# Six-axis robot arm for hire

## Background
A rental firm hires out robot arms to machine shops for weeks or months at a time. They load lathes and milling machines. Units are moved often, driven into their end stops by new users, and repaired on site by one fitter. The firm owns the control cabinets and needs an arm with a floor plinth and a two-finger gripper.

## Goals
- Carry 12 kg at the tool flange, gripper included, with a reach of 1.85 m from the base axis to the wrist centre.
- Turn at 175°/s on the three main axes and at 360, 400 and 500°/s on the wrist axes.
- Cover a full circle at the base. Forearm roll and tool turn at least 360° each way.
- Place a part within ±0.2 mm at full reach.
- Grip blanks 45 to 55 mm wide, up to 3 kg.
- Running a main axis into its end stop at full speed may cost only small, cheap parts.
- After a motor change, the fitter resets the axis's zero with hand tools.

## Constraints
- 1,200 a year.
- At most 500 kg as delivered. The footprint fits a 1,200 × 1,000 mm pallet. A forklift with forks of 150 × 50 mm lifts it, and M12 anchors hold it.
- Tool flange to ISO 9409-1-40-4-M6.
- The cabinet supplies 400 V motor power and 24 V through a 40-pin 16B connector and two four-pin M12 connectors.
- Up to the elbow, no wiring crosses a joint on the outside.
- IP54; 5 to 45 °C at work, −20 °C in store.
- ISO 10218-1; after a stop, each brake can be released by hand.
- Sale price €30,000 without cabinet.
- We machine, grind, cut gears, weld, work sheet and assemble. Suppliers cover forging, every common kind of casting, extrusion, pressing, plastics, rubber, composites, heat treatment, coating and electronics.

**Design reasoning**

# From the brief to the arm

## What each axis has to hold
The worst case is the arm stretched out level with 12 kg. Link masses are estimates until the first arm is weighed. "Gives" is motor torque × ratio × 0.96 per mesh; on the wrist it is the limit that the controller sets to spare the gears.

| Axis | Needs, N m | Gives, rated / peak |
|---|---|---|
| 1 | acceleration only | 750 / 1,500 |
| 2 | about 1,060 | 1,140 / 2,280 |
| 3 | about 266 | 275 / 697 |
| 4, 5 | 33, with the load 280 mm from the wrist centre | 45 / 80, 33 / 50 |
| 6 | 15, with the load 127 mm off its axis | 15 / 25 |

Axis 1 turns roughly 160 kg m², so its peak torque brings it to 175°/s in about 0.3 s.

## Reach without weight at the far end
1. **Two links of similar length.** 150 + 900 + √(115² + 795²) = 1,853 mm.
2. **The wrist motors sit in the elbow.** Two 1.6 kg motors at the wrist would add 3.2 × 9.81 × 0.80 = 25 N m to axis 3, which has 9 to spare. Instead, a tube and a rod inside the forearm drive axes 5 and 6 through spur and bevel gears.
3. **The lower arm is ductile iron with 8 mm walls.** At peak torque its slim part sees about 15 MPa, taken as a rectangular tube, so stiffness decides. Aluminium of the same outline needs walls of about 30 mm for that stiffness. It would weigh about 1.2 times as much and cost more. The elbow housing is aluminium, because its weight hangs 900 mm out.
4. **One crossed-roller ring carries each main axis.** It takes thrust and tilting in 22 to 35 mm of length, and its bore leaves room for a hollow axle.

## Gears that pay for themselves
5. **We cut our own reducers.** Bought precision reducers are the usual answer, but the price speaks against three of them per arm. Two spur stages give 63.3, 76.8 and 66.4:1 on axes 1 to 3, on gear-cutting machines that we have.
6. **The final teeth are wedges.** Their thickness changes by 1:40 (1:50 on axis 3), and a spring slides the pinion in until both flanks bear. At peak, axis 2 has 2,280 / 0.1025 = 22.2 kN on its teeth. Half the taper turns this into 278 N of push, which the spring just matches at the end of its feed. A stronger spring would only load the flanks all the time. The shaft floats 4 mm either way, worth 0.08 to 0.1 mm of tooth thickness.
7. **Motors 2 and 3 lie on their axes.** Both stages then share one centre distance, 120 and 78 mm. The motor closes that end of the axis, so the harness enters through a dry gap between the two gear chambers.

## Wires through turning joints
8. **The three axles are hollow, 64, 64 and 48 mm.** A jacketed cable bears about 360°/m, but axis 1 can ask for 180° in 0.25 m, or 720°/m. We therefore use thin single wires and 1.8 mm screened pairs in a loose, greased braid, clamped on both sides of each joint.
9. **Acetal liners round the axles' mouths.** Acetal shrinks loose in the cold, so a 0.4 mm bead snaps into a groove in the bore.
10. **The tool lead hangs outside in two slack loops.** Four clips keep its pull off the plugs.

## Crashes that cost little
11. **Axis 1 has a tilting stop pin.** A fixed 28 mm pin and a 16 mm lug at 180 mm radius would take (28 + 16) / 180 rad = 14° out of the circle. The pin tilts to either side and leaves ±180°. A hard hit bends the pin, which is then replaced.
12. **Axes 2 and 3 run into crush cups.** Polyurethane sleeves take slow overruns. At full speed a thin aluminium cup folds, and cup and sleeve are replaced.
13. **Every axis has a pair of 4 mm zero marks.** One gauge that enters both lines them up after a motor change.

## Standing, lifting and gripping
14. **The plinth is a 20 mm plate on three box beams.** The beams leave two bays 260 mm wide and at least 78 mm high for the forks. A solid slab would need separate skids. Six M12 anchors hold the beams, and three M16 bolts the robot.
15. **The gripper is bought.** It gives 300 N, and its fingers open from 40 to 64 mm. With friction of 0.2 it holds 2 × 0.2 × 300 = 120 N against the 29 N of a 3 kg blank.

## Making it at 1,200 a year
- **Sand-cast ductile iron:** base, gear pan, frame, lower arm, forearm, tilt housing. Draft of 1.5° on most walls, 3 mm of stock on most machined faces.
- **Sand-cast A356:** elbow housing and fork, which need cores.
- **Gravity die-cast A356:** five lids, shaped to need no sand core and hardened to T6.
- **16MnCr5 gears and pinion shafts:** turned, hobbed, case-hardened, ground. Bevel teeth are cut gap by gap. Honing of the flanks is bought in.
- **42CrMo4 axles:** turned; only the seal tracks are induction-hardened.
- **ABS hood, motor cover and two hub caps:** injection-moulded, with 3 mm walls.
- **Nose** turned from aluminium tube; **tool bracket** sawn from extruded angle.
- **Plates and hatches** laser-cut; **gaskets** die-cut; **plinth** sawn, laser-cut and welded.
- **Thrust pads, liners, cups, pins, spacers and the main motors' pilot rings:** turned.
- **Preload springs:** coiled to our sizes, with closed ends.
- **Bought:** six servo motors with brake and resolver, bearings, seals, connectors, gripper and its control unit, and, still to be added, a battery pack for the brakes.

## Putting it together
1. Screw the first ring to the base and the gear pan to the ring. Add axle 1 with its wheel, then the intermediate shaft.
2. Lower the frame over them. Fit the axis 2 train, its lids and motors 1 and 2. Each main motor sits in a pilot ring that sets its first mesh. With the axis clamped, the cabinet turns the motor gently to and fro: at the wheel's tightest place, 0.05 mm of play shows as 0.3 to 0.5° on the resolver. If it shows more or less, take the motor off, turn the ring by its dot and seal it again.
3. Screw on the lower arm. Ream its dowel holes together with the axle's: four 8 mm dowels are to carry the peak torque at 2,280 / 0.0495 / 4 = 11.5 kN each, without help from the screws. That is 229 MPa in shear, too much for the soft ISO 2338 pins drawn: both hubs need hardened ISO 8734 pins.
4. Build the elbow with its train and motor 3 on a bench, screw it to the lower arm, and ream and dowel that hub likewise. Then add the forearm, built on its own bench, and the three wrist motors.
5. Shim the wrist's bevels on the bench, then put the wrist on its spigot with four screws, and the gripper on the flange.
6. Thread the harness, fill oil and grease, and close the covers.
7. Clip on the tool lead. On site, anchor the plinth first, then lower the robot onto it and bolt it down. For that lift the frame needs threads for lifting eyes; their place over the folded arm's centre of gravity has to be worked out.

For service, hatches and hub caps open the harness's path, and plugs and nipples serve oil and grease. A new main motor has its first mesh checked and set as in step 2, with the arm propped.

## Check against the brief
- **Reach:** met, 1,853 mm.
- **12 kg:** to be tested. Axes 2 and 3 have only about 7% and 3% in hand, and axes 5 and 6 none with the load as far out as in the table. Motors are usually rated at 40 °C; if motor 3 loses its 3% at 45 °C, it must be a larger one. Gripper, bracket and fingers take about 2.6 kg of it.
- **Speed, main axes:** met on power; motor 2 needs 16.1 N m × 235 rad/s = 3.8 kW, its rating, and motors 1 and 3 need 2.49 of 2.5 kW and 0.91 of 1 kW.
- **Speed, wrist:** to be tested. Axis 6 asks 4,710 rpm of its motor, and up to 7,760 when axes 4 and 5 turn with it. Axes 4 and 5 ask up to 3,320 and 3,840. 300 W at 0.95 N m means a rated 3,020 rpm: unless the maker allows more, motors or ratios must change on all three.
- **Turns:** met, ±180° at the base and ±400° for roll and tool.
- **±0.2 mm:** missed when the load on the gears reverses. The first stage keeps some play: with a fixed motor, on axis 1 up to 0.14 mm at 73 mm radius, which the final stage divides by 6.9 and the reach turns into 0.54 mm at the flange. Approach from one side is to be tested. The main motors therefore sit in pilot rings with a bore 0.2 mm off centre. Turning a ring closes the first mesh to 0.05 mm of play, which on axis 1 leaves 0.54 × 0.05 / 0.14 = 0.19 mm; whether the wheels run true enough for that is to be measured. Where axis 5 swings sideways, its bevels' 0.06 mm of play at 37.5 mm radius adds at least 0.06 × 85 / 37.5 = 0.14 mm at the flange, which makes 0.33 mm with axis 1's share, and 0.47 mm at the fingers, 86 mm further out. If the approach from one side doesn't cure this, the bevels need a sprung wheel.
- **Blanks of 45 to 55 mm, 3 kg:** widths met. The grip holds 3 kg at rest; fast moves with oily blanks are to be tested.
- **End stops:** to be tested. Axis 2's cup has to take 840 J. With a 2 mm wall it should take about 1,000 J, but a cautious formula, 6 × 200 MPa × wall × √(mean diameter × wall) over 42 mm of folding, gives 680. The wall is therefore 2.5 mm, for 22.5 kN × 42 mm = 945 J. One cup of each lot of bar is crushed in a press. At most, the wall's 177 mm² pass on about 250 MPa, or 44 kN. This bends the damper pin with 44,000 × 17 / 1,534 = 488 MPa, where tempered 42CrMo4 bears 750, and the lug with 44,000 × 13.5 / 4,570 = 130 MPa, where A356-T6 bears about 190. Whether the lower arm's wall round the pin stays whole, and whether the lid keeps its place on the frame under 44 kN × 0.178 m = 7.8 kN m, is part of the crash test. Axis 1's pin takes 46 kN × 17 mm = 782 J, barely above ½ × 160 × 3.05² = 744 J; if the arm weighs more than estimated, the pin must be stronger. Axis 3's cup still lacks its sum.
- **Zero by hand tools:** all six axes have their marks; the 4 mm gauge has still to be drawn.
- **500 kg:** met by estimate, 284 + 125 + 4 = 413 kg.
- **Footprint and forks:** met, 980 × 820 mm, bays of 260 × 78 mm under the tips of the rear foot bolts.
- **Flange and connectors:** met, four M6 on a 40 mm circle, one 40-pin 16B and two four-pin M12.
- **Anchors:** six M12 fit; how the site's floor holds them in a crash is to be tested.
- **Wiring inside to the elbow:** met. Motors 1 and 2 have short outside loops that cross no joint.
- **Harness life:** to be tested. If the braid sticks on axis 3, it sees 155° / 0.15 m = 1,030°/m, against about 1,110 allowed.
- **Tool lead:** its last loop can hang about 200 mm below the gripper and bends tighter than we like. Its length and clips must change until the bend suits the cable; whether cells can leave the room is a question to the firm, still open.
- **Gear life:** to be tested. Axes 1 and 2 are meant for a mixed duty, not rated torque without pause; their teeth's life in it has to be calculated to ISO 6336.
- **IP54, 5 to 45 °C at work and cold storage:** to be tested.
- **ISO 10218-1:** to be assessed. Brakes close without power; six guarded buttons release them singly, but need the cabinet's 24 V. With the cabinet dead, a person pinned by the arm couldn't be freed, so each arm needs a 24 V battery pack, not modelled yet, that plugs into its power inlet in place of the cabinet. It feeds only the buttons, by pins 37 and 38: on RELEASE, pin 39, it would open all six brakes at once. The pack hangs at the cell's gate and is tested every month. Axes 2 and 3 drop the arm when released, so a label beside the buttons says to sling or prop it first.
- **Price:** not costed; this and the machine hours for 1,200 a year are due before release. Our own spur gears, iron castings and moulded covers serve it.

## No lifting eyes or brake battery yet, ±0.2 mm still missed
Safe lifting onto the plinth, and freeing a pinned person when the cabinet is dead, are missed: the model that follows doesn't yet have the frame's threads for lifting eyes, nor the brakes' battery pack. They hold up its release, because they guard people. So does ±0.2 mm, a goal of the brief that is still missed when the load on the gears reverses.

design.py (build123d, millimetres) builds the pieces and their assembly, and ends with product, the parts list, where each made piece names the folder of its shop programs. Its other words: bodies: what moves as one, the first standing still; joins: how the copies of a body hold; joints: a tree, each at 0 in the pose drawn; stops: copies that meet at the end of a range; couples: gears, screws, belts and cables; followers: pushed along until they touch; order: each copy with the way it comes from, and how far; show: about six seconds of the product at work; stands: false if it is held, hung or bolted down; mounted: what a wall, door or bench holds; pushed: stays until it is moved on; yearly: how many are made in a year; spec: the ratings, loads, sizes and flows of such a product; drives: what moves each axis; tools: tool points with their payload; harnesses: wires and cables with their ends, holds and runs, cut to length; tolerances: datums, sizes and fits that matter, by piece. Part 1 of 5:

FILE: design.py
"""Six-axis industrial robot, 12 kg at 1.85 m, on a steel plinth, with a two-finger gripper.

Each link is drawn with x forward, y to the robot's left and z up, as it stands with the lower arm upright
and the forearm level. Round pieces are drawn about z.
"""

import functools
import math
from bisect import bisect
from contextlib import contextmanager
from dataclasses import dataclass, replace
from itertools import accumulate

from build123d import *


# ---------------------------------------------------------------- records that hold sizes

CLEARANCE = {3: 3.4, 4: 4.5, 5: 5.5, 6: 6.6, 8: 9, 10: 11, 12: 13.5, 16: 18.5}
COUNTERBORE = {3: 6.5, 4: 8, 5: 10, 6: 11, 8: 15, 10: 18, 16: 36}
PITCH = {3: 0.5, 4: 0.7, 5: 0.8, 6: 1, 8: 1.25, 10: 1.5, 12: 1.75, 16: 2}
HEADS = {"ISO4762": {3: (5.5, 3), 4: (7, 4), 5: (8.5, 5), 6: (10, 6), 8: (13, 8), 10: (16, 10)},
         "ISO7380": {3: (5.7, 1.65), 4: (7.6, 2.2), 5: (9.5, 2.75), 6: (10.5, 3.3)}, "ISO4017": {16: (24, 10)}}
KEY_SIZE = {3: 2.5, 4: 3, 5: 4, 6: 5, 8: 6, 10: 8}
CENTRE = (0, 0)
STOCK, DRAFT, LEAD_IN = 3, 1.5, 0.5  # machining stock and draft of castings; chamfer at seats and shaft ends
SHRINK, PINION_SHRINK = 0.03, 0.02  # what a shaft gains in a shrink fit; it goes in chilled, into a warmed hub
PLAY, SPIGOT_PLAY, PILOT_PLAY = 0.03, 0.1, 0.02  # what it loses in a running or slip fit, and where it sets a mesh
BACKLASH, GROWTH = 0.03, 0.001  # each spur gear's share of the backlash, in modules, beyond the most that it grows in the quench
EDGE_BREAK = 0.4  # dressed by hand on the cut edges of pieces that are too large to tumble
DIAMOND_LAND, DIAMOND_PRESS = 1, 0.02  # what is left of the round on each side of a diamond pin, and what its shank gains (r6)
MARK = 4  # width of the zero marks, a pair at each axis


def polar(r, angle, about=CENTRE):
    return about[0] + r * math.cos(math.radians(angle)), about[1] + r * math.sin(math.radians(angle))


def heading(a, b):
    return math.degrees(math.atan2(b[1] - a[1], b[0] - a[0]))


def ring(r, count, start=0, about=CENTRE):
    return [polar(r, start + 360 * k / count, about) for k in range(count)]


def corners(u, v, about=CENTRE):
    return [(about[0] + a * u, about[1] + b * v) for a, b in ((1, 1), (-1, 1), (-1, -1), (1, -1))]


def discs(r, *spots):
    """An outline is a list of discs (u, v, r), counter-clockwise, with a band drawn tight round them."""
    return [(*spot, r) for spot in spots or [CENTRE]]


def grown(outline, by):
    return [(u, v, r + by) for u, v, r in outline]


def between(a, b, motor):
    """Where a shaft lies that is a from the axis and b from the motor."""
    c = math.hypot(*motor)
    return polar(a, heading(CENTRE, motor) + math.degrees(math.acos((a * a + c * c - b * b) / (2 * a * c))))


def steps(z, *stations):
    """Corners (d, z) of a turned contour that starts at z: (d, z) is a cylinder up to z, (d0, d1, z) a cone."""
    points = []
    for *ds, end in stations:
        points += [p for p in ((ds[0], z), (ds[-1], end)) if [p] != points[-1:]]
        z = end
    return points


@dataclass(frozen=True)
class Round:
    """A turned shape: its outer and inner contours, the chamfer on its edges, a diameter that has none, and a rounded corner (d, z, radius)."""
    outer: list
    inner: list = ()
    edge: float = LEAD_IN
    sharp: float = 0
    blend: tuple = (0, 0, 0)


@dataclass(frozen=True)
class Gear:
    module: float
    teeth: int
    shift: float = 0
    angle: float = 20  # pressure angle
    addendum: float = 1
    taper: float = 0  # what a tooth gains in thickness for each mm along z
    lead: tuple = (0, 0)  # what is honed off each flank: more at its far end than at its near one, and at both ends for the crown
    dedendum: float = 1.25

    radius = property(lambda g: g.module * g.teeth / 2)
    tip = property(lambda g: g.module * (g.teeth + 2 * g.addendum + 2 * g.shift))
    arcs = property(lambda g: 2 if g.taper > 0 else 1)  # in which a flank follows its involute
    backlash = property(lambda g: 0 if g.taper else round(BACKLASH * g.module + 2 * GROWTH * g.radius * math.tan(math.radians(g.angle)), 2))


def geared(shape, cuts, gear, teeth):
    """A turned piece with its holes, and with spur teeth between two levels."""
    return replace(shape, sharp=gear.tip), cuts, gear, teeth


@dataclass(frozen=True)
class Cut:
    """A machined feature, entered from `side` at `level`.

    drill, tap, ream and seat: holes of diameter `size` at `spots`. mill: an outline `size`, sunk by `depth`;
    only a `band` along its edge holds metal. face: the rectangle `size`, taken down by `depth`.
    spigot: a boss of diameter `size`, with a `band` round it sunk by `depth`.
    """
    kind: str
    size: object
    depth: float
    side: object
    level: float
    spots: list = (CENTRE,)
    through: bool = False
    pitch: float = 0
    band: float = 0
    in_jig: bool = False


def outward(side):
    return -1 if isinstance(side, str) and side[0] == "-" else 1


def opposite(side):
    return "+-"[side[0] == "+"] + side[1]


def face(side, level, low, high, above=STOCK + 1):
    return Cut("face", (low, high), above, side, level + outward(side) * above)


def halves(side, level, outline):
    """A whole face, taken in two cuts so that there is an edge to clamp for each."""
    (u0, v0), (u1, v1) = ([pick(disc[k] + way * (disc[2] + 5) for disc in outline) for k in (0, 1)] for pick, way in ((min, -1), (max, 1)))
    return [milled(side, level, discs(10, *corners((u1 - u0) / 4, (v1 - v0) / 2 - 10, (u0 + share * (u1 - u0), (v0 + v1) / 2))))
            for share in (0.25, 0.75)]


def milled(side, level, outline, above=STOCK + 1, band=0):
    return Cut("mill", outline, above, side, level + outward(side) * above, band=band)


def bored(side, d, start, end, *spots, through=False):
    return Cut("seat", d, abs(end - start), side, start, spots or [CENTRE], through)


def zero_mark(side, floor, depth, angle, start, end, about=CENTRE):
    """A radial slot. At an axis's zero it is in line with a slot or pin hole of the other link, and one gauge enters both."""
    return milled(side, floor, discs(MARK / 2, polar(start, angle, about), polar(end, angle, about)), depth)


def zero_hole(side, level, spot):
    return Cut("drill", MARK, 3, side, level, [spot], in_jig=True)


def clip_seat(screw, shift):
    """A flat for a cable clip, with its middle shifted from the screw toward the eye."""
    return milled(screw.side, screw.level, discs(5, *corners(10, 10, *shifted(screw.spots, shift))))


def radial(angle):
    """The side that looks away from the z axis at an angle: u across, v along z."""
    return Plane((0, 0, 0), Vector(*polar(1, angle + 90)), Vector(*polar(1, angle)))


def jigged(*cuts):
    """Holes that the mill can't reach, and that are drilled in a jig."""
    return [replace(cut, in_jig=True) for cut in cuts]


def from_behind(cut):
    """The same through hole, entered from its other end."""
    return replace(cut, side=opposite(cut.side), level=cut.level - outward(cut.side) * cut.depth)


@dataclass(frozen=True)
class Screws:
    """Screws that come from `side`, clamp `grip`, and enter their threads at `level`."""
    d: int
    length: int
    side: object
    level: float
    grip: float
    spots: list
    standard: str = "ISO4762"

    seat = property(lambda s: s.level + outward(s.side) * s.grip)

    def holes(self, depth=0):
        return Cut("drill", CLEARANCE[self.d], depth or self.grip, self.side, self.seat, self.spots, through=True)

    def sunk(self, depth):
        return Cut("spot", COUNTERBORE[self.d], depth, self.side, self.seat + outward(self.side) * depth, self.spots)

    def tapped(self, through=0):
        return Cut("tap", self.d, through or math.ceil(self.length - self.grip + 1.5 * PITCH[self.d]), self.side, self.level, self.spots,
                   bool(through))


@dataclass(frozen=True)
class Dowels:
    """Dowels that stand half in each of two pieces, which meet at `level` along `axis`.

    `diamond`: the second of a pair is a diamond pin, relieved toward the first, so that the distance between their holes may scatter.
    """
    d: int
    length: int
    axis: str
    level: float
    spots: list
    hardened: bool = False
    diamond: bool = False

    def holes(self, sign, through=0):
        return Cut("ream", self.d, through or self.length / 2 + 1, sign + self.axis, self.level, self.spots, bool(through))


@dataclass(frozen=True)
class Ring:
    """A bought bearing or seal."""
    name: str
    bore: float
    outer: float
    width: float

    seat = property(lambda r: r.outer - (0.03 if "needle" in r.name else 0.01))  # N7 for needles, else J7
    journal = property(lambda r: r.bore + 0.01)  # k5


@dataclass(frozen=True)
class RollerRing(Ring):
    """A crossed-roller bearing with a circle of holes in each ring."""
    inner_circle: float
    outer_circle: float
    holes: int
    screw: int
    greased_at: float  # the angle of its lubrication holes

    race = property(lambda b: (b.bore + b.outer) / 2)
    seat = property(lambda b: b.outer + PILOT_PLAY)  # H7: it sets the final mesh
    grip = property(lambda b: b.width - b.screw - 0.5)  # under the outer ring's counterbores


@dataclass(frozen=True)
class Works:
    """What lies in a motor's case: the diameters of stator and rotor, and the levels between which each part lies."""
    room: float
    core: float
    stator: tuple
    magnets: tuple
    brake: tuple
    resolver: tuple


@dataclass(frozen=True)
class Motor:
    """An AC servo motor with brake, resolver and shaft seal. Its flange lies on z = 0, and its shaft points down."""
    rating: str
    square: float
    length: float
    pilot: float
    snout: float
    circle: float
    screw: int
    shaft: float
    pinion_seat: tuple
    rated: float
    peak: float
    amps: float
    grams: float
    works: Works

    flange = property(lambda m: 1.5 * m.screw)
    shaft_end = property(lambda m: -m.snout - 5)
    cap = property(lambda m: round(0.8 * m.length))
    seal = property(lambda m: MOTOR_SEALS[m.shaft])
    seal_floor = property(lambda m: m.seal.width - m.snout)

    def screws(self, side, level, at):
        return Screws(self.screw, {5: 16, 6: 18, 8: 25}[self.screw], side, level, self.flange, ring(self.circle / 2, 4, 45, at))


@dataclass(frozen=True)
class Train:
    """Two spur stages: motor pinion to intermediate wheel, then intermediate pinion to final wheel."""
    pinion: Gear
    wheel: Gear
    shaft: Gear
    final: Gear

    first = property(lambda t: t.pinion.radius + t.wheel.radius)
    second = property(lambda t: t.shaft.radius + t.final.radius)
    ratio = property(lambda t: t.wheel.teeth / t.pinion.teeth * t.final.teeth / t.shaft.teeth)


def leaning(a, b, z):
    """The drafted wall between two discs of an outline, as a plane at height z: x across, y up, z outward."""
    out = Vector(*polar(1, heading(a, b) - 90))
    lean = math.tan(math.radians(DRAFT))
    return Plane(Vector((a[0] + b[0]) / 2, (a[1] + b[1]) / 2, z) + out * (a[2] - z * lean), Vector(0, 0, 1).cross(out),
                 out + Vector(0, 0, lean))


# ---------------------------------------------------------------- axes

SHOULDER = (150, 445)  # axis 2: ahead of axis 1, and over the base's foot
LOWER_ARM, ELBOW_RISE, FOREARM, FLANGE = 900, 115, 795, 85
ELBOW = (0, -ELBOW_RISE)  # axis 3, seen from axis 4
POSE = {1: -7, 2: 32.5, 3: 27.5, 4: 0, 5: 30, 6: 10}
RANGE = {1: (-180, 180), 2: (-95, 155), 3: (-235, 75), 4: (-400, 400), 5: (-120, 120), 6: (-400, 400)}
SPEED = {1: 175, 2: 175, 3: 175, 4: 360, 5: 400, 6: 500}
PAYLOAD = 12
TORQUE_LIMITS = {4: (45, 80), 5: (33, 50), 6: (15, 25)}  # rated and peak N m, to which the controller holds the wrist's motors to spare its gears

# ---------------------------------------------------------------- motors, gears, bearings and seals

MAIN_MOTOR = Motor("2.5 kW", 120, 250, 80, 8, 145, 8, 28, (14, 28), 12.9, 25.8, 6, 12000, Works(102, 60, (25, 141), (35, 130), (170, 202), (210, 230)))
WRIST_MOTOR = Motor("300 W", 60, 122, 40, 11, 70, 5, 14, (8, 16), 0.95, 2.9, 1.5, 1600, Works(51, 30, (12, 67), (17, 63), (83, 94), (102, 112)))
# Motors 2 and 3 hold the arm's weight for long: their long stacks and large rotors keep the rated shear in the air gap under 16 kPa.
MOTORS = {1: replace(MAIN_MOTOR, snout=75.5),
          2: Motor("3.8 kW", 130, 250, 80, 17, 145, 8, 28, (15, 28), 16.1, 32.2, 8, 17000, Works(120, 76, (18, 160), (29, 149), (182, 214), (220, 238))),
          3: Motor("1 kW", 90, 156, 60, 10, 100, 6, 20, (11, 20), 4.5, 11.4, 3.5, 5300, Works(82, 52, (11, 95), (18, 88), (112, 132), (136, 149))),
          4: WRIST_MOTOR, 5: WRIST_MOTOR, 6: WRIST_MOTOR}
O_RING_CORD, O_RING_GROOVE = 2, 1.6
# The pilots of motors 1 to 3 sit in rings with a bore off centre. Turning a ring brings the pinion nearer to its wheel; its outside takes liquid sealant.
# The ring's wall, its seat's depth, how far its bore is off centre, the snout's room in the bore behind it, and the gap under the motor's flange
PILOT_WALL, PILOT_DEEP, PILOT_OFFSET, PILOT_ROOM, PILOT_GAP = 5, 8, 0.2, 1, 0.1
SHIFT, MAIN_SHIFT, MAIN_ANGLE = 0.3, 0.4, 25
SMALL_PINION = Gear(0.8, 13, SHIFT)
PINION_FILLET = 1.2  # between the teeth and the shank of motor pinions 1 to 3, clear of the shrink fit's mouth
# The teeth of the final pairs of axes 1 to 3 are wedges. A spring slides the pinion in until both flanks bear, so no play is left;
# at the end of its feed it still gives the peak tooth force x half the taper, and no more, as the flanks bear its wedge force all the time.
# The float takes up 0.08 to 0.1 of tooth thickness either way.
FLOAT = 4
FLOAT_ROOM = FLOAT + 0.5  # beside each floating gear: the shaft's end or the pad's stem stops first


def first_pair(module, pinion, wheel):
    return Gear(module, pinion, MAIN_SHIFT, MAIN_ANGLE), Gear(module, wheel, -MAIN_SHIFT, MAIN_ANGLE)


def tapered_pair(module, pinion, wheel, taper, dedendum, lead):
    """Stub teeth, which keep a land at their thin end and a round root at their thick one. The pinion's lead is honed to undo its twist and bow under load."""
    return (Gear(module, pinion, SHIFT, MAIN_ANGLE, 0.8, taper, lead, dedendum),
            Gear(module, wheel, -SHIFT, MAIN_ANGLE, 0.95, -taper, dedendum=dedendum))


SMALL_WHEEL, TUBE_WHEEL = Gear(0.8, 77, -SHIFT), Gear(0.8, 97, -SHIFT)
TRAINS = {1: Train(*first_pair(1, 16, 146), *tapered_pair(2, 15, 104, 1 / 40, 1.07, (-0.008, 0.012))),
          2: Train(*first_pair(1, 17, 223), *tapered_pair(2.5, 14, 82, 1 / 40, 1.035, (0.008, 0.014))),
          3: Train(*first_pair(0.8, 16, 179), *tapered_pair(1.5, 15, 89, 1 / 50, 1.035, (0.008, 0.014))),
          4: Train(SMALL_PINION, SMALL_WHEEL, Gear(1, 12, SHIFT), Gear(1, 112, -SHIFT))}
CENTRE_GEAR, SIDE_GEAR = Gear(1, 33), Gear(1, 45)
BEVEL_PINION, BEVEL_WHEEL = (Gear(1.25, teeth, angle=30, addendum=0.85) for teeth in (12, 60))
CROSS_BEVEL, DISC_BEVEL = Gear(1.25, 20), Gear(1.25, 28)
BEVEL_TOE, BEVEL_BACKLASH = 0.72, 0.03  # the teeth begin at this share of the cone's length; each gear's share of the play that the shims leave
MESH_EFFICIENCY = 0.96

RING_1 = RollerRing("crossed-roller bearing RU228X", 160, 295, 35, 184, 270, 12, 10, -105)
RING_2 = RollerRing("crossed-roller bearing RU178", 115, 240, 28, 139, 217, 12, 8, -105)
RING_3 = RollerRing("crossed-roller bearing RU124", 80, 165, 22, 97, 148, 10, 5, 90)
GREASE_WAY, NIPPLE, NIPPLE_LONG = 3, 6, 24  # each of the three has a DIN 71412 nipple, M6, and a drilling to its lubrication hole
MAIN_NEEDLE, ELBOW_NEEDLE = Ring("needle roller bearing RNA 4904", 25, 37, 17), Ring("needle roller bearing NK 20/16", 20, 28, 16)
SHOULDER_NEEDLE, NOSE_NEEDLE = Ring("needle roller bearing NK 30/20", 30, 40, 20), Ring("needle roller bearing HK 1012", 10, 14, 12)
# The upper bearing of shaft 1 stands over the oil: its seal faces down, and holds the grease that it shares with the thrust pad.
GREASED_NEEDLE = replace(MAIN_NEEDLE, name=MAIN_NEEDLE.name + "-RS, greased, sealed on one side")
TAPER = Ring("taper roller bearing 32914", 70, 100, 20)
SHIM = 0.5  # picked in steps of 0.02, to preload that pair and to set each bevel mesh
TAPER_SHIM, CROSS_SHIM = (Ring("shim ring DIN 988", *size, SHIM) for size in ((70, 90), (10, 16)))
SIDE_SHIM = Ring("bearing shim ring", 15, 18.9, SHIM)  # picked to leave a side shaft 0.02 to 0.04 of end play
SMALL_BALL, SIDE_BALL = Ring("ball bearing 61800", 10, 19, 5), Ring("ball bearing 6202", 15, 35, 11)
TUBE_BALL = Ring("sealed ball bearing 61804", 20, 32, 7)
TILT_BALL, CROSS_BALL = Ring("ball bearing 61807", 35, 47, 7), Ring("sealed ball bearing 61806", 30, 42, 7)
DISC_BALL = Ring("matched, back to back, lightly preloaded angular contact ball bearing 71905", 25, 42, 9)
ROD_CAGE, CROSS_NEEDLE = Ring("needle roller bearing cage K", 10, 13, 10), Ring("needle roller bearing HK 1010", 10, 14, 10)
SEAL = functools.partial(Ring, "rotary shaft seal NBR")
PAN_SEAL, AXLE_SEAL, SHOULDER_SEAL = SEAL(120, 150, 12), SEAL(80, 100, 10), SEAL(160, 185, 10)
ELBOW_AXLE_SEAL, ELBOW_SEAL, NOSE_SEAL = SEAL(60, 75, 8), SEAL(110, 125, 10), SEAL(85, 110, 10)
TILT_SEAL, DISC_SEAL = SEAL(38, 45, 4), SEAL(32, 42, 5)
TUBE_SEAL, ROD_SEAL = SEAL(20, 35, 7), SEAL(10, 14, 3)  # elbow and wrist each keep their own oil, and the forearm is dry
MOTOR_SEALS = {seal.bore: seal for seal in (SEAL(28, 40, 7), SEAL(20, 30, 5), SEAL(14, 22, 4))}  # keep the gear oil off the brakes
SEAL_LIP = 0.3
PAD_HEAD = 3  # of the thrust pad between spring and intermediate shaft; its nose follows the shaft, and its stem ends the float
PAD = PAD_HEAD + FLOAT_ROOM
SPRINGS = {MAIN_NEEDLE: dict(wire=2.5, outer=25, active_coils=5, free_length=57, fitted_length=27),
           SHOULDER_NEEDLE: dict(wire=3, outer=28, active_coils=7, free_length=79, fitted_length=37),
           ELBOW_NEEDLE: dict(wire=1.8, outer=18, active_coils=9, free_length=72, fitted_length=30)}
# DIN 6885: width, height, length, depth in the shaft
KEYS = {MAIN_NEEDLE: (6, 6, 14, 3.5), SHOULDER_NEEDLE: (8, 7, 18, 4), ELBOW_NEEDLE: (5, 5, 12, 3)}
PLUG_THREAD, PLUG_PITCH, PLUG_LENGTH, PLUG_SUNK = 10, 1, 8, 2  # DIN 906 oil plugs, M10 x 1; their taper isn't drawn
# The gear cases' flanges, and every thread that passes an outer wall, take liquid sealant.
GASKET, GASKET_SET, FOAM_SET = 1.5, 1.25, 1  # as cut, and as squeezed in rubber and in foam
COVER, WALL_PLATE, MEMBRANE = 3, 5, 1


def plug_hole(side, level, depth, *spots):
    return Cut("tap", PLUG_THREAD, depth, side, level, spots, through=True, pitch=PLUG_PITCH)


def nipple_hole(side, level, spot, depth):
    """The thread for a grease nipple, and the drilling behind it."""
    return jigged(Cut("tap", NIPPLE, 7, side, level, [spot]), Cut("drill", GREASE_WAY, depth, side, level, [spot]))


def relief(side, level, *spots):
    """Keeps the floor of a small bearing's seat off its inner ring."""
    return Cut("spot", 14, 1, side, level, spots)


def spring_bore(side, needle, mouth, end, at):
    """The room for the thrust pad and spring behind a shaft's end."""
    return Cut("spot", needle.bore + 2, abs(end - mouth) + PAD + SPRINGS[needle]["fitted_length"], side, mouth, [at])


def shaft_end(side, needle, mouth, end, at, sprung=False):
    """The seat of a needle bearing, and behind it the room for the shaft to float, or for the thrust pad and spring."""
    room = spring_bore(side, needle, end, end, at)
    return [bored(side, needle.seat, mouth, end, at), room if sprung else replace(room, depth=FLOAT)]


# ---------------------------------------------------------------- plinth and base

PLINTH_REAR, PLINTH_FRONT, PLINTH_HALF, PLINTH_PLATE = -335, 420, 395, 20
BEAM_WIDE, BEAM_HIGH, BEAM_WALL, BEAM_CORNER = 100, 80, 5, 8
BEAM_REAR, BEAM_FRONT, BEAM_PITCH, ANCHOR_INSET, ANCHOR = -425, 555, 360, 30, 12
PLINTH_HIGH = PLINTH_PLATE + BEAM_HIGH
FOOT_CIRCLE, FOOT_TIP, FOOT_ROOT, FOOT_HIGH, RIB = 260, 46, 64, 30, 13
FEET = [polar(FOOT_CIRCLE, angle) for angle in (0, 124, -124)]
WASHER = Round(steps(0, (30, 3)), steps(0, (17, 3)), 0)  # ISO 7089 M16
FOOT_BOLTS = Screws(16, 55, "+Z", 0, FOOT_HIGH + 3, FEET, "ISO4017")
SLEEVE_D, SLEEVE_SUNK, SLEEVE_PROUD = 25, 4, 6  # locating sleeves in the rear feet, over one diameter of thread
SLEEVE = Round(steps(-SLEEVE_SUNK, (SLEEVE_D - PLAY, SLEEVE_PROUD)), steps(-SLEEVE_SUNK, (17, SLEEVE_PROUD)))
PLINTH = discs(5, *corners((PLINTH_FRONT - PLINTH_REAR) / 2 - 5, PLINTH_HALF - 5, ((PLINTH_FRONT + PLINTH_REAR) / 2, 0)))
PLINTH_CUTS = [bored("+Z", SLEEVE_D, PLINTH_PLATE, PLINTH_PLATE - SLEEVE_SUNK, *FEET[1:]),
               replace(FOOT_BOLTS, level=PLINTH_PLATE).tapped(PLINTH_PLATE)]
PLINTH_HOLDS = Cut("drill", CLEARANCE[6], PLINTH_PLATE, "+Z", PLINTH_PLATE, ring(170, 4, 45), through=True)  # hold it on the machine, under the base
# holes for the floor anchors, which belong to the site, and for the front foot bolt's tip
BEAM_CUTS = [Cut("drill", CLEARANCE[ANCHOR], BEAM_WALL, "-Z", 0, [(BEAM_REAR + ANCHOR_INSET, 0), (BEAM_FRONT - ANCHOR_INSET, 0)],
                 through=True), Cut("drill", CLEARANCE[FOOT_BOLTS.d], BEAM_WALL, "+Z", BEAM_HIGH, FEET[:1], through=True)]

DRUM_R, DRUM_LEAN, DRUM_HIGH, COLLAR_R, BASE_HIGH, BASE_WALL = 222, 4, 98, 156, 130, 9
RING_1_SEAT, AXLE_1_FOOT, BASE_CEILING, FLOOR_LEVEL, FLOOR_R, LEDGE = 105, 96, 76, 9, 198, 16
RING_1_TOP = RING_1_SEAT + RING_1.width
BASE_RIBS, BASE_RIB, BASE_RIB_END = [way * (22.5 + 15 * k) for way in (-1, 1) for k in range(6)], 8, (200, 116)
NIPPLE_BOSS = 184
BASE_NIPPLE = nipple_hole(radial(RING_1.greased_at), NIPPLE_BOSS, (0, RING_1_SEAT + RING_1.width / 2), NIPPLE_BOSS - RING_1.outer / 2 + 1)
BOX = discs(20, (-185, 165), (-235, 165), (-346, 110), (-346, -110), (-235, -165), (-185, -165))
BOX_HIGH, MARK_1 = 190, 262
WINDOW_RIM = 14  # thick enough for blind threads
LEFT_WALL, REAR_WALL, RIGHT_WALL = (leaning(BOX[k], BOX[k + 1], 96) for k in (1, 2, 3))
REAR_PLATE, SIDE_PLATE = discs(8, *corners(100, 72)), discs(8, *corners(52, 72))
REAR_WINDOW, SIDE_WINDOW = discs(8, *corners(84, 56)), discs(8, *corners(36, 56))
REAR_SPOTS, SIDE_SPOTS = corners(100, 72) + [(0, 72), (0, -72)], corners(52, 72) + [(52, 0), (-52, 0)]
WALL_SCREWS = [Screws(5, 12, wall, 0, GASKET_SET + WALL_PLATE, spots, "ISO7380")
               for wall, spots in ((REAR_WALL, REAR_SPOTS), (LEFT_WALL, SIDE_SPOTS), (RIGHT_WALL, SIDE_SPOTS))]
STOP_AT, STOP_D, STOP_TOP, STOP_BOSS, STOP_BOSS_R, STOP_PIVOT, STOP_SWING, STOP_TILT = 180, 28, 205, 138, 28, 110, 9, 17
# The buffer takes a slow overrun. At full speed the tough pin bends over the slot's edge, 46 kN along 17 mm, and is then replaced.
STOP_NECK, STOP_BUFFER = 20, 24
STOP_SHOULDER = STOP_TOP - STOP_PIVOT - STOP_BUFFER
STOP_PIN = Round(steps(-STOP_D / 2, (STOP_D, STOP_SHOULDER), (STOP_NECK, STOP_TOP - STOP_PIVOT)), edge=1)
STOP_DOWEL = Dowels(12, 50, "X", STOP_AT, [(0, STOP_PIVOT)], hardened=True)
PULL_THREAD = Cut("tap", 6, 12, "+Z", STOP_DOWEL.length)  # ISO 8735: by this the dowel is drawn from its blind hole
STOP_PIN_CUTS = [Cut("drill", STOP_DOWEL.d + 0.2, STOP_D, "+X", STOP_D / 2, through=True)]
CABLE_BORE, ELBOW_CABLE_BORE = 64, 48
LINER_WALL, LINER_FLANGE, LINER_LIP = 2.5, 3, 6  # the harness slides on a rounded liner in each mouth of the axles
LINER_LONG = {CABLE_BORE: 32, ELBOW_CABLE_BORE: 24}
# Acetal shrinks out of its fit in the cold, so a bead on each liner's thinned tip snaps into a groove as it is pressed home
BEAD, BEAD_LEAD, BEAD_LONG, BEAD_WALL = 0.4, 2.5, 3, 1
BEAD_GROOVE, BEAD_PLAY = 0.6, 0.5  # the groove's depth, and the room at each end of the bead
LINERS = {name: Round(steps(-long, (bore - BEAD, bore + 2 * BEAD, BEAD_LEAD - long), (bore + 2 * BEAD, BEAD_LONG - long), (bore + 0.1, 0),
                            (bore + 10, LINER_FLANGE)),
                      steps(-long, (bore - 2 * BEAD_WALL, bore - 2 * LINER_WALL, -long / 2), (bore - 2 * LINER_WALL, LINER_FLANGE)),
                      blend=(bore - 2 * LINER_WALL, LINER_FLANGE, LINER_LIP))
          for name, (bore, long) in zip(("Main liner", "Elbow liner"), LINER_LONG.items())}
RATING_PLATE, RATING_ANGLES, RATING_LEVELS = 0.5, (72, 98), (22, 80)
RING_1_SCREWS = Screws(10, 40, "+Z", RING_1_SEAT, RING_1.grip, ring(RING_1.outer_circle / 2, RING_1.holes))
AXLE_1_SCREWS = Screws(10, 35, "-Z", AXLE_1_FOOT, 18, ring(46, 10))
AXLE_1_DOWELS = Dowels(8, 16, "Z", AXLE_1_FOOT, ring(46, 2, 90), diamond=True)
FLOOR_SCREWS = Screws(5, 10, "-Z", FLOOR_LEVEL, GASKET_SET + COVER, ring(FLOOR_R - 8, 8, 22.5), "ISO7380")
CLIP_TAB, CLIP_WALL, CLIP_WIDE = 1, 2.5, 12
# the harness clip and the earth stud stand on a post that faces the battery's window
BASE_CLIP = Screws(5, 8, RIGHT_WALL, -212, CLIP_TAB, [(0, -15)])
BASE_EARTH = Cut("tap", 4, 7, RIGHT_WALL, BASE_CLIP.level, [(0, 15)])
BASE_CUTS = [
    milled("-Z", 0, discs(DRUM_R + 1), band=DRUM_R - FLOOR_R + LEDGE + 3), milled("-Z", 0, grown(BOX, 1)),
    *[milled("-Z", 0, discs(FOOT_ROOT + 1, polar(DRUM_R - 20, heading(CENTRE, foot)), foot)) for foot in FEET],
    milled("-Z", FLOOR_LEVEL, discs(FLOOR_R + 1), FLOOR_LEVEL, band=LEDGE + 3), milled("-Z", AXLE_1_SCREWS.seat, discs(58), band=26),
    bored("-Z", SLEEVE_D, 0, SLEEVE_PROUD + 1, *FEET[1:]), from_behind(replace(FOOT_BOLTS, grip=FOOT_HIGH).holes()),
    FLOOR_SCREWS.tapped(),
    bored("+Z", RING_1.seat, BASE_HIGH, RING_1_SEAT), milled("+Z", RING_1_SEAT - 2, discs(RING_1.race / 2 + 4), 2),
    bored("+Z", PAN_SEAL.bore, RING_1_SEAT - 2, AXLE_1_FOOT), from_behind(AXLE_1_SCREWS.holes()), AXLE_1_DOWELS.holes("+"),
    RING_1_SCREWS.tapped(),
    *[milled("+Z", FOOT_HIGH, discs(COUNTERBORE[16] / 2, foot)) for foot in FEET],
    milled("+Z", STOP_PIVOT - 18, discs(STOP_D / 2 + 0.2, (STOP_AT, -STOP_SWING), (STOP_AT, STOP_SWING)), STOP_BOSS - STOP_PIVOT + 18),
    zero_hole("+Z", BOX_HIGH, (-MARK_1 - 10, 0)), *BASE_NIPPLE,
    *jigged(*[screws.tapped() for screws in (*WALL_SCREWS, BASE_CLIP)], BASE_EARTH,
            Cut("ream", STOP_DOWEL.d - 0.04, 54, "+X", STOP_AT + STOP_BOSS_R + 2, STOP_DOWEL.spots))]

# ---------------------------------------------------------------- gear trains of axes 1 to 3


@dataclass(frozen=True)
class Stage:
    """Levels along a main axis, counted from its output toward its motor."""
    wheel: float  # the final wheel's outer face
    shoulder: float  # where the intermediate wheel's hub begins
    end: float  # the sprung end of the intermediate shaft
    motor: float  # the motor's flange
    needle: Ring
    seat: float  # the intermediate wheel's bore
    width: float = 44  # final wheel: its teeth, its web's two faces, the inside of its rim, its bore
    web: tuple = (14, 28)
    rim: float = 180
    bore: float = 100
    hub: tuple = (0, 17, 0, 17)  # intermediate wheel: hub diameter and length, the two faces of its disc
    shrink: float = 0.05  # of that hub: it carries the peak torque without the key

    foot = property(lambda s: s.wheel - FLOAT_ROOM - s.needle.width)
    neck = property(lambda s: s.wheel + s.width + FLOAT_ROOM + s.needle.width)  # axes 2 and 3: the far end of the bearing behind the pinion


STAGES = {1: Stage(172.5, 221, 260, 323, MAIN_NEEDLE, 25),
          2: Stage(-126.5, -4.5, 23, 44, SHOULDER_NEEDLE, 27, 61, (20, 34), hub=(48, 22, 2, 22)),
          3: Stage(-113.5, -10.5, 10, 24, ELBOW_NEEDLE, 17, 45, (15, 25), 116, 70, (34, 15, 2, 15), 0.04)}
WHEEL_SCREWS = {**{axis: Screws(8, 25, "+Z", STAGES[axis].web[0], 14, ring(RING_2.inner_circle / 2, RING_2.holes, 15)) for axis in (1, 2)},
                3: Screws(6, 20, "+Z", STAGES[3].web[0], 10, ring(46, RING_3.holes, 18))}
WHEEL_DOWELS = {**{axis: Dowels(8, 20, "Z", STAGES[axis].web[0], ring(58, 2)) for axis in (1, 2)},
                3: Dowels(6, 16, "Z", STAGES[3].web[0], ring(42, 2))}
SPIGOT, RECESS = 4, 3  # how far an axle enters the lower arm, and a bearing its lid
FRAME_RIGHT, RING_2_SEAT = -131, -158
ELBOW_RIGHT, RING_3_SEAT = -118, -140
RING_2_FACE, RING_3_FACE = RING_2_SEAT - RING_2.width, RING_3_SEAT - RING_3.width
HUB_2_SCREWS = Screws(8, 60, "-Y", RING_2_SEAT, RING_2.width + 18, ring(RING_2.inner_circle / 2, RING_2.holes))
HUB_3_SCREWS = Screws(5, 45, "-Y", RING_3_SEAT, RING_3.width + 14, ring(RING_3.inner_circle / 2, RING_3.holes, about=(0, LOWER_ARM)))
# Dowels go through the lower arm into the axles' ends once it is screwed on, and bear the peak torque without the screws' friction.
HUB_MOUTH = {RING_2: CABLE_BORE + 4, RING_3: ELBOW_CABLE_BORE + 4}
HUB_DOWELS = {2: Dowels(8, 20, "Y", RING_2_FACE - SPIGOT, ring(49.5, 4, 45)), 3: Dowels(6, 16, "Y", RING_3_FACE - SPIGOT, ring(33.5, 4, 45))}
HUB_NIPPLES = {2: polar(49.5, RING_2.greased_at), 3: polar(33.5, RING_3.greased_at)}
END_GAP = 0.2  # between an axle's end and the arm


def shifted(spots, by):
    return [(u + by[0], v + by[1]) for u, v in spots]


def final_wheel(axis):
    s, screws, dowels = STAGES[axis], WHEEL_SCREWS[axis], WHEEL_DOWELS[axis]
    shape = Round(steps(0, (TRAINS[axis].final.tip, s.width)), steps(0, (s.rim, s.web[0]), (s.bore, s.web[1]), (s.rim, s.width)))
    return geared(shape, [from_behind(screws.holes()), dowels.holes("-", screws.grip)], TRAINS[axis].final, (0, s.width))


def cable_way(bore, start, end, seat):
    """An axle's bore, with grooves for the beads of two liners: one has its flange at `seat`, the other on the axle's `end`."""
    low, high, groove = seat + LINER_LONG[bore], end - LINER_LONG[bore], bore + 2 * BEAD_GROOVE
    return steps(start, (bore, low - BEAD_LONG - BEAD_PLAY), (groove, low + BEAD_PLAY), (bore, high - BEAD_PLAY),
                 (groove, high + BEAD_LONG + BEAD_PLAY), (bore, end))


def axle(axis):
    s = STAGES[axis]
    flange, web = s.wheel + s.web[0], s.wheel + s.web[1]
    screws, dowels = replace(WHEEL_SCREWS[axis], level=flange), replace(WHEEL_DOWELS[axis], level=flange)
    if axis == 1:
        shape = Round(steps(AXLE_1_FOOT, (PAN_SEAL.bore - SPIGOT_PLAY, s.wheel), (SHOULDER_SEAL.bore, flange), (s.bore - PLAY, web),
                            (AXLE_SEAL.bore, AXLE_ENDS[1])), cable_way(CABLE_BORE, AXLE_1_FOOT, AXLE_ENDS[1], AXLE_1_SCREWS.seat), 1)
        return shape, [screws.tapped(s.web[0]), dowels.holes("+"), AXLE_1_SCREWS.tapped(), AXLE_1_DOWELS.holes("-")]
    bearing, seat, outer, inner, bore, hub = {2: (RING_2, RING_2_SEAT, SHOULDER_SEAL, AXLE_SEAL, CABLE_BORE, HUB_2_SCREWS),
                                              3: (RING_3, RING_3_SEAT, ELBOW_SEAL, ELBOW_AXLE_SEAL, ELBOW_CABLE_BORE, HUB_3_SCREWS)}[axis]
    start = HUB_DOWELS[axis].level + END_GAP
    shape = Round(steps(start, (bearing.bore - PLAY, seat), (outer.bore, flange), (s.bore - PLAY, web), (inner.bore, AXLE_ENDS[axis])),
                  cable_way(bore, start, AXLE_ENDS[axis], hub.seat), 1)
    return shape, [screws.tapped(), dowels.holes("+"), replace(hub, side="-Z", spots=ring(bearing.inner_circle / 2, bearing.holes)).tapped(),
                   replace(HUB_DOWELS[axis], axis="Z", level=start).holes("-"), *grease_way(axis)]


def grease_way(axis):
    """From a nipple in the axle's end, under the hub's cap, to the inner ring of the bearing."""
    bearing, (u, v) = {2: RING_2, 3: RING_3}[axis], HUB_NIPPLES[axis]
    start, middle = HUB_DOWELS[axis].level + END_GAP, HUB_DOWELS[axis].level + SPIGOT + bearing.width / 2
    across = Cut("drill", GREASE_WAY - 0.5, bearing.bore / 2 - math.hypot(u, v), radial(-bearing.greased_at), bearing.bore / 2, [(0, middle)])
    return [*nipple_hole("-Z", start, (u, -v), middle - start + 2), *jigged(across)]


def key_seat(axis):
    s = STAGES[axis]
    wide, _, long, deep = KEYS[s.needle]
    middle = s.shoulder + s.hub[1] / 2
    return milled("+X", s.seat / 2 - deep,
                  discs(wide / 2, (0, middle - (long - wide) / 2), (0, middle + (long - wide) / 2)), deep + 0.5)


def intermediate_shaft(axis):
    """The pinion lies between two bearings. On axis 1 the wheel does too; on axes 2 and 3 it sits beyond them."""
    s, gear = STAGES[axis], TRAINS[axis].shaft
    journal, teeth = s.needle.bore - PLAY, (s.wheel, s.shoulder if axis == 1 else s.wheel + s.width)
    shape = Round(steps(s.foot, (journal, teeth[0]), (gear.tip, teeth[1]), *[(journal, s.shoulder)] * (axis > 1),
                        (s.seat + s.shrink, s.shoulder + s.hub[1]), (s.seat - PLAY, s.end)))
    return geared(shape, [key_seat(axis)], gear, teeth)


def intermediate_wheel(axis):
    gear, bore, (hub, length, low, high) = TRAINS[axis].wheel, STAGES[axis].seat, STAGES[axis].hub
    shape = Round(steps(0, *[(hub, low)] * (low > 0), (gear.tip, high)), steps(0, (bore, length)))
    return geared(shape, [Cut("drill", 24, high - low, "+Z", high, ring(round(0.6 * gear.radius), 6, 30), through=True)], gear, (low, high))


def motor_pinion(axis):
    gear, (shank, reach) = TRAINS[min(axis, 4)].pinion, MOTORS[axis].pinion_seat
    teeth, blend = {1: 24, 2: 28, 3: 21, 4: 19, 5: 30, 6: 19}[axis], PINION_FILLET * (axis < 4)
    # with a fillet, the shank stops on the floor of the rotor's bore
    shape = Round(steps(-teeth, (gear.tip, -blend), (shank + PINION_SHRINK, reach + bool(blend))), blend=(shank + PINION_SHRINK, -blend, blend))
    return geared(shape, [], gear, (-teeth, -blend))


def pilot_centre(at, shaft_at):
    """The middle of a pilot ring and its seat. As drawn, the ring leaves the motor at its nominal distance from the shaft."""
    return polar(PILOT_OFFSET, heading(at, shaft_at) + 90, at)


def pilot_seat(axis, side, at, shaft_at):
    level = STAGES[axis].motor
    return bored(side, MOTORS[axis].pilot + 2 * PILOT_WALL, level, level - PILOT_DEEP, pilot_centre(at, shaft_at))


def pilot_ring(axis):
    """A ring with its bore off centre. A dot marks the thick side."""
    d, high = MOTORS[axis].pilot, PILOT_DEEP - PILOT_GAP
    return (Round(steps(0, (d + 2 * PILOT_WALL - PILOT_PLAY, high))),
            [bored("+Z", d, high, 0, (PILOT_OFFSET, 0), through=True), Cut("drill", 2, 1, "+Z", high, [(-(d + PILOT_WALL) / 2, 0)])])


# ---------------------------------------------------------------- gear pan, frame and their lids

MOTOR_1_AT = (-164, 0)
SHAFT_1_AT = between(TRAINS[1].second, TRAINS[1].first, MOTOR_1_AT)
SHAFT_2_ANGLE = 190
SHAFT_2_AT = polar(TRAINS[2].second, SHAFT_2_ANGLE, SHOULDER)
PAN_R, PAN_FLOOR, PAN_TOP, PAN_FLANGE, LIP = 121, 168, 222, 14, 18
PAN_FOOT = RING_1_TOP - SPIGOT  # a spigot centres the pan in its bearing
BELL = [(*CENTRE, PAN_R), (*MOTOR_1_AT, 82), (*SHAFT_1_AT, 87)]
PAN_ROOM = [(*CENTRE, 112), (*SHAFT_1_AT, 22)]
CHAMBER_1 = [(*CENTRE, 112), (*MOTOR_1_AT, 72), (*SHAFT_1_AT, 79)]
CEILING, BELL_TOP, DRY_FLOOR, DECK_TOP, SPRING_BOSS = 243, 253, 255, 288, 301
DECK = [(*CENTRE, 94), (-72, 38, 56)]
PEDESTAL = discs(12, *[(MOTOR_1_AT[0] + u, v) for u, v in ((51.5, 0), (50, 50), (-50, 50), (-51.5, 0), (-50, -50), (50, -50))])
BARREL_R, FRAME_LEFT, FRAME_GAP, FRAME_WALL = 135, 22, (-54, -16), 8
FIN = [(*SHOULDER, BARREL_R), (*SHAFT_2_AT, 134)]  # round the first stage of axis 2
FIN_FOOT = discs(8, *corners(40, 12, (SHAFT_2_AT[0] - 3, DECK_TOP + 4)))  # joins it to the deck
CHEEK = [(*SHOULDER, BARREL_R - 2), (-48, 286, 46), (66, 286, 46)]  # round the dry gap
BARREL = [(*SHOULDER, BARREL_R), (*SHAFT_2_AT, 33)]  # round the second stage
CHAMBER_2, FIRST_2, TUNNEL_2 = [(*SHOULDER, 112), (*SHAFT_2_AT, 24)], grown(FIN, -16), 36
HATCH_AT, HATCH_LEVEL, HATCH_R, HATCH_WINDOW = (8, 314), -84, 54, 39
HATCH_SPOTS = ring(HATCH_R - 7, 4, 45)
FRAME_HATCH = Screws(5, 12, "-Y", HATCH_LEVEL, GASKET_SET + COVER, ring(HATCH_R - 7, 4, 45, HATCH_AT), "ISO7380")
FRAME_CLIP = Screws(5, 8, "-Y", FRAME_GAP[1] - 7, CLIP_TAB, [(30, 334)])
GLANDS, GLAND_LEVEL, GLAND_THREAD = [(-60, 268), (-18, 268)], 84, 20
PAN_SCREWS = Screws(10, 35, "+Z", RING_1_TOP, 12, ring(RING_1.inner_circle / 2, RING_1.holes, 15))
CORE_PLUG = Round(steps(0, (COUNTERBORE[10] + 0.06, 5)), steps(0, (0, 1), (COUNTERBORE[10] - 2, 5)), 0.3)  # DIN 443: keeps the oil off those screws
FRAME_SCREWS = Screws(8, 25, "+Z", PAN_TOP, 13,
                      [polar(r + LIP / 2, angle, (u, v)) for (u, v, r), angles in zip(BELL, ((22, 60, 98), (105, 150, 195), (-137, -100)))
                       for angle in angles] + [(-25, -137.5), (-103, 108.5)])
# where the barrel overhangs the flange, its screws come from below
UNDER_SCREWS = Screws(8, 30, "-Z", PAN_TOP, 12, [polar(PAN_R + LIP / 2, angle) for angle in (-8, -39, -70)])
FRAME_DOWELS = Dowels(8, 20, "Z", PAN_TOP, [polar(PAN_R + LIP / 2, 41), polar(BELL[2][2] + LIP / 2, -119, SHAFT_1_AT)], diamond=True)
PAN_DRAIN, BARREL_DRAIN = plug_hole("+Y", PAN_R + 0.5, 13, (0, PAN_FLOOR + 5.5)), plug_hole("-Z", SHOULDER[1] - BARREL_R + 2, 22, (SHOULDER[0], -100))
FRAME_FILLER = plug_hole("+Z", BELL_TOP - 2, BELL_TOP - 2 - CEILING, polar(52, -75, SHAFT_1_AT))
BARREL_FILLER = replace(BARREL_DRAIN, side="+Z", level=SHOULDER[1] + BARREL_R - 2)
PAN_CUTS = [
    milled("+Z", PAN_TOP, grown(BELL, LIP + 1)), milled("+Z", PAN_FLOOR, discs(PAN_SEAL.outer / 2 + 3), band=20),
    milled("+Z", STAGES[1].shoulder - FLOAT_ROOM, [(*SHAFT_1_AT, 76), (*MOTOR_1_AT, 12)], FLOAT_ROOM + 1),  # room for the first stage to float
    bored("+Z", PAN_SEAL.outer, PAN_FLOOR, PAN_FLOOR - 14), *shaft_end("+Z", MAIN_NEEDLE, PAN_FLOOR, STAGES[1].foot, SHAFT_1_AT),
    bored("+Z", COUNTERBORE[10], PAN_FLOOR, PAN_SCREWS.seat, *PAN_SCREWS.spots), FRAME_SCREWS.tapped(PAN_FLANGE),
    FRAME_DOWELS.holes("+", PAN_FLANGE), PAN_DRAIN, from_behind(replace(UNDER_SCREWS, grip=PAN_FLANGE).holes()),
    zero_mark("+Z", PAN_TOP - PAN_FLANGE - 1, PAN_FLANGE + 1, 180, MARK_1 - 2, MARK_1 + 4),
    from_behind(PAN_SCREWS.holes()), milled("-Z", PAN_FOOT, discs(RING_1.bore / 2 + 6), STOCK, band=24),
    UNDER_SCREWS.sunk(PAN_FLANGE - UNDER_SCREWS.grip),
    Cut("spigot", RING_1.bore - PLAY, SPIGOT, "-Z", PAN_FOOT, band=PAN_R - RING_1.bore / 2)]

LID_2_FACE, MOTOR_LID_RIM, MOTOR_LID_BOSS, MOTOR_PAD_2 = 34, 51, 74, discs(88, SHOULDER)
MOTOR_LID_2_SCREWS = Screws(6, 20, "+Y", FRAME_LEFT, LID_2_FACE - FRAME_LEFT,
                            [polar(r - 9, SHAFT_2_ANGLE + turn + angle, (u, v)) for (u, v, r), turn in zip(FIN, (180, 0))
                             for angle in range(-90, 91, 36)])
MOTOR_LID_2_DOWELS = Dowels(6, 16, "Y", FRAME_LEFT, [polar(r - 9, SHAFT_2_ANGLE + turn, (u, v)) for (u, v, r), turn in zip(FIN, (180, 0))],
                            diamond=True)
RING_LID_2_SCREWS = Screws(8, 25, "-Y", FRAME_RIGHT, 14, ring(124, 12, SHAFT_2_ANGLE, SHOULDER)[1:])
RING_LID_2_DOWELS = Dowels(8, 20, "Y", FRAME_RIGHT, ring(124, 2, SHAFT_2_ANGLE + 75, SHOULDER), diamond=True)

RING_2_SCREWS = Screws(8, 35, "-Y", RING_2_SEAT, RING_2.grip, ring(RING_2.outer_circle / 2, RING_2.holes, SHAFT_2_ANGLE + 15, SHOULDER))
MOTOR_SCREWS = {1: MAIN_MOTOR.screws("+Z", STAGES[1].motor, MOTOR_1_AT), 2: MAIN_MOTOR.screws("+Y", STAGES[2].motor, SHOULDER)}
FRAME_CUTS = [
    milled("+Y", FRAME_LEFT, grown(FIN, 1), STOCK, band=20), MOTOR_LID_2_DOWELS.holes("+"),
    *[milled("+Y", GLAND_LEVEL, discs(14, at), 12) for at in GLANDS],
    Cut("tap", GLAND_THREAD, 20, "+Y", GLAND_LEVEL, GLANDS, through=True, pitch=1.5),
    milled("-Y", FRAME_RIGHT, grown(BARREL, 1), band=28), RING_LID_2_SCREWS.tapped(), RING_LID_2_DOWELS.holes("-"),
    bored("-Y", AXLE_SEAL.outer, FRAME_GAP[0] - 12, FRAME_GAP[0] - 2, SHOULDER),
    milled("-Y", HATCH_LEVEL, discs(HATCH_R + 2, HATCH_AT), 10, band=19),
    FRAME_HATCH.tapped(), *jigged(MOTOR_LID_2_SCREWS.tapped(), FRAME_CLIP.tapped()),
    Cut("spot", TUNNEL_2, 56, "+Y", FRAME_GAP[1] + 5, [SHAFT_2_AT]), bored("-Y", SHOULDER_NEEDLE.seat, FRAME_GAP[0] - 9, STAGES[2].neck, SHAFT_2_AT),
    milled("-Z", PAN_TOP, grown(BELL, LIP + 1), 2 * STOCK, band=60), from_behind(FRAME_SCREWS.holes()), FRAME_DOWELS.holes("-"),
    bored("-Z", AXLE_SEAL.outer, CEILING, CEILING + AXLE_SEAL.width), UNDER_SCREWS.tapped(CEILING - PAN_TOP),
    *shaft_end("-Z", MAIN_NEEDLE, CEILING, STAGES[1].end, SHAFT_1_AT, True),
    face("+Z", STAGES[1].motor, (MOTOR_1_AT[0] - 66, -63), (MOTOR_1_AT[0] + 61, 63), STOCK + 2),
    bored("+Z", MAIN_MOTOR.pilot + PILOT_ROOM, STAGES[1].motor, DECK_TOP - 2, MOTOR_1_AT, through=True),
    pilot_seat(1, "+Z", MOTOR_1_AT, SHAFT_1_AT),
    MOTOR_SCREWS[1].tapped(), FRAME_SCREWS.sunk(9),
    FRAME_FILLER, BARREL_DRAIN, BARREL_FILLER]
LID_2_PLUGS = plug_hole("+Y", LID_2_FACE + 2, 14, *[polar(108, angle, SHAFT_2_AT) for angle in (115, 262)])
MOTOR_LID_2_CUTS = [
    *halves("-Y", FRAME_LEFT, FIN), bored("-Y", MAIN_MOTOR.pilot + PILOT_ROOM, FRAME_LEFT, STAGES[2].motor, SHOULDER, through=True),
    spring_bore("-Y", SHOULDER_NEEDLE, FRAME_LEFT, STAGES[2].end, SHAFT_2_AT), from_behind(MOTOR_LID_2_SCREWS.holes()),
    MOTOR_LID_2_DOWELS.holes("-"),
    milled("+Y", STAGES[2].motor, grown(MOTOR_PAD_2, 1), band=49), pilot_seat(2, "+Y", SHOULDER, SHAFT_2_AT), MOTOR_SCREWS[2].tapped(),
    MOTOR_LID_2_SCREWS.sunk(MOTOR_LID_RIM - LID_2_FACE), LID_2_PLUGS]

DAMPER_D, DAMPER_HIGH, DAMPER_PIN_D, DAMPER_SET = 45, 23, 25, 30
DAMPER_PIN = Round(steps(-DAMPER_SET, (DAMPER_PIN_D + SHRINK, DAMPER_HIGH)), edge=1)
DAMPER_2, DAMPER_3 = (178, 73), (155, -90)  # on the lower arm: radius and angle about their axes
LUG_STOCK, LUG_CORNER, LUG_PAST = 2, 5, 3  # on a lug's two milled faces; its corners; how far it reaches past its cup


@dataclass(frozen=True)
class Stop:
    """A lug of a bearing lid, with a crush cup in the damper's way. Its sizes run outward along a radius at `angle`, and across that."""
    about: tuple
    angle: float
    way: int  # 1 if the damper comes counter-clockwise
    radius: float  # of the cup's axis
    level: float  # of that axis, along y
    seat: float  # the face that the cup stands on
    wide: float
    root: tuple  # the disc within the lid from which the lug grows
    d: float  # the cup: its outside, wall, length, the thickness of its head, and the thread in that
    wall: float
    length: float
    head: float
    screw: int

    def spot(self, out, across):
        return polar(self.way * across, self.angle + 90, polar(out, self.angle, self.about))

    def outline(self, *rounds):
        return [(*self.spot(out, across), r) for out, across, r in rounds][::self.way]

    def plane(self, behind=0):
        """On the cup's axis: the seat, which looks toward the damper, or the lug's back, which looks away."""
        (x, z), (u, v) = self.spot(self.radius, self.seat + behind * self.wide), polar(self.way * (2 * behind - 1), self.angle + 90)
        return Plane((x, self.level, z), (0, 1, 0), (u, 0, v))

    def lug(self):
        tip, inset = self.radius + self.d / 2 + LUG_PAST - LUG_CORNER, LUG_CORNER - LUG_STOCK
        return self.outline(self.root, (tip, self.seat + inset, LUG_CORNER), (tip, self.seat + self.wide - inset, LUG_CORNER))

    def flat(self, across, side, half):
        """What the mill takes off one side of the lug, to leave a flat from `half` inside the cup's axis to the tip."""
        near, far = self.radius - half, self.radius + self.d / 2 + LUG_PAST
        low, high = sorted(across + side * k * LUG_CORNER for k in (1, 3))
        return self.outline(*[(out, at, LUG_CORNER) for out, at in ((near, low), (far, low), (far, high), (near, high))])


# Past each end of the controller's range, the damper of axis 2 or 3 meets the head of a cup. Its sleeve takes a slow overrun and springs back.
# At full speed the cup's wall folds, the screw or rod in its head slides through the lug and keeps it square, and cup and sleeve are then replaced
GAP_2, GAP_3 = DAMPER_2[1] - sum(RANGE[2]) / 2 + 180, DAMPER_3[1] + sum(RANGE[3]) / 2 + 180  # the middle of the arc that each damper leaves free
STOPS = {2: [Stop(SHOULDER, GAP_2 - way * 46, way, DAMPER_2[0], -146, 61, 30, (90, 50, 40), 25, 2.5, 60, 8, 5) for way in (1, -1)],
         3: [Stop(ELBOW, GAP_3, way, 146, -132, -14, 28, (52, 0, 38), 20, 1.25, 24, 8, 5) for way in (1, -1)]}
LUGS = {2: STOPS[2], 3: STOPS[3][:1]}  # the cups of axis 3 stand back to back on one lug, and a threaded rod ties their heads
LUG_TOPS, TIE_ROD = {2: RING_2_SEAT - 1, 3: RING_3_SEAT - RECESS}, 75


def guide_screw(stop):
    return Screws(stop.screw, stop.wide + stop.length, stop.plane(1), stop.head - stop.length - stop.wide, stop.wide + stop.length - stop.head, [CENTRE])


def lug_cuts(axis):
    """Each lug's two faces, and the hole in which the screw or rod slides."""
    cuts, inner = [], {2: FRAME_RIGHT, 3: ELBOW_RIGHT}[axis]
    for stop in LUGS[axis]:
        seat, back = stop.d / 2, stop.d / 2 if axis == 3 else HEADS["ISO4762"][stop.screw][0] / 2
        cuts += [milled("-Y", inner + LEAD_IN, stop.flat(*face), inner + LEAD_IN - LUG_TOPS[axis] + RECESS)
                 for face in ((stop.seat, -1, seat + 1), (stop.seat + stop.wide, 1, back + 1))]
        cuts += jigged(guide_screw(stop).holes(stop.wide))
    return cuts


def crush_cup(axis):
    stop = STOPS[axis][0]
    shape = Round(steps(0, (stop.d, stop.length)), steps(0, (stop.d - 2 * stop.wall, stop.length - stop.head), (0, stop.length)), 0.3)
    return shape, jigged(Cut("tap", stop.screw, stop.head, "+Z", stop.length, through=True))


# ---------------------------------------------------------------- lower arm

ARM_PARTING, ARM_WALL = -199, 8
# along the arm; half its width; its face toward the frame; its outer face
ARM_ROWS = [(0, 108, -169, -238), (150, 90, -166, -251), (300, 80, -155, -257), (450, 78, -149, -256), (600, 76, -148, -250),
            (750, 75, -148, -239), (900, 76, -150, -226)]
TOP = (0, LOWER_ARM)
HUB_2_RIM, HUB_2_CAP, HUB_2_WINDOW = RING_2_SEAT - RECESS - 2, -245, 80
HUB_3_RIM, HUB_3_CAP, HUB_3_WINDOW, HUB_3_R = RING_3_SEAT - RECESS - 2, -232, 56, 94
CAP_LIP, CAP_HIGH, CAP_WALL = 17, 12, 3
CAP_SCREWS = {2: Screws(5, 10, "-Y", HUB_2_CAP, GASKET_SET + CAP_WALL, ring(HUB_2_WINDOW + 9, 6), "ISO7380"),
              3: Screws(5, 10, "-Y", HUB_3_CAP, GASKET_SET + CAP_WALL, ring(HUB_3_WINDOW + 9, 6, about=TOP), "ISO7380")}
ARM_HATCH_AT, ARM_HATCH_LEVEL, ARM_CLIP_LEVEL = (0, LOWER_ARM / 2), -257, -197
ARM_HATCH = replace(FRAME_HATCH, level=ARM_HATCH_LEVEL, spots=ring(HATCH_R - 7, 4, 45, ARM_HATCH_AT))
ARM_CLIP = Screws(5, 8, "-Y", ARM_CLIP_LEVEL, CLIP_TAB, [(-20, LOWER_ARM / 2)])
ARM_EARTH = Cut("tap", 4, 7, "-Y", ARM_CLIP_LEVEL, [(-20, LOWER_ARM / 2 + 22)], in_jig=True)
BUMPER_PLANE = Plane((82, ARM_PARTING, 260), (0, 1, 0), (1, 0, 0.05))  # the rubber pad on the arm's front edge
BUMPER, BUMPER_HIGH = discs(14, (0, -22), (0, 22)), 12
BUMPER_SCREWS = Screws(5, 12, BUMPER_PLANE, 0, 5, [spot[:2] for spot in BUMPER], "ISO7380")
DAMPERS = [(polar(*DAMPER_2), HUB_2_RIM), (polar(*DAMPER_3, TOP), HUB_3_RIM)]
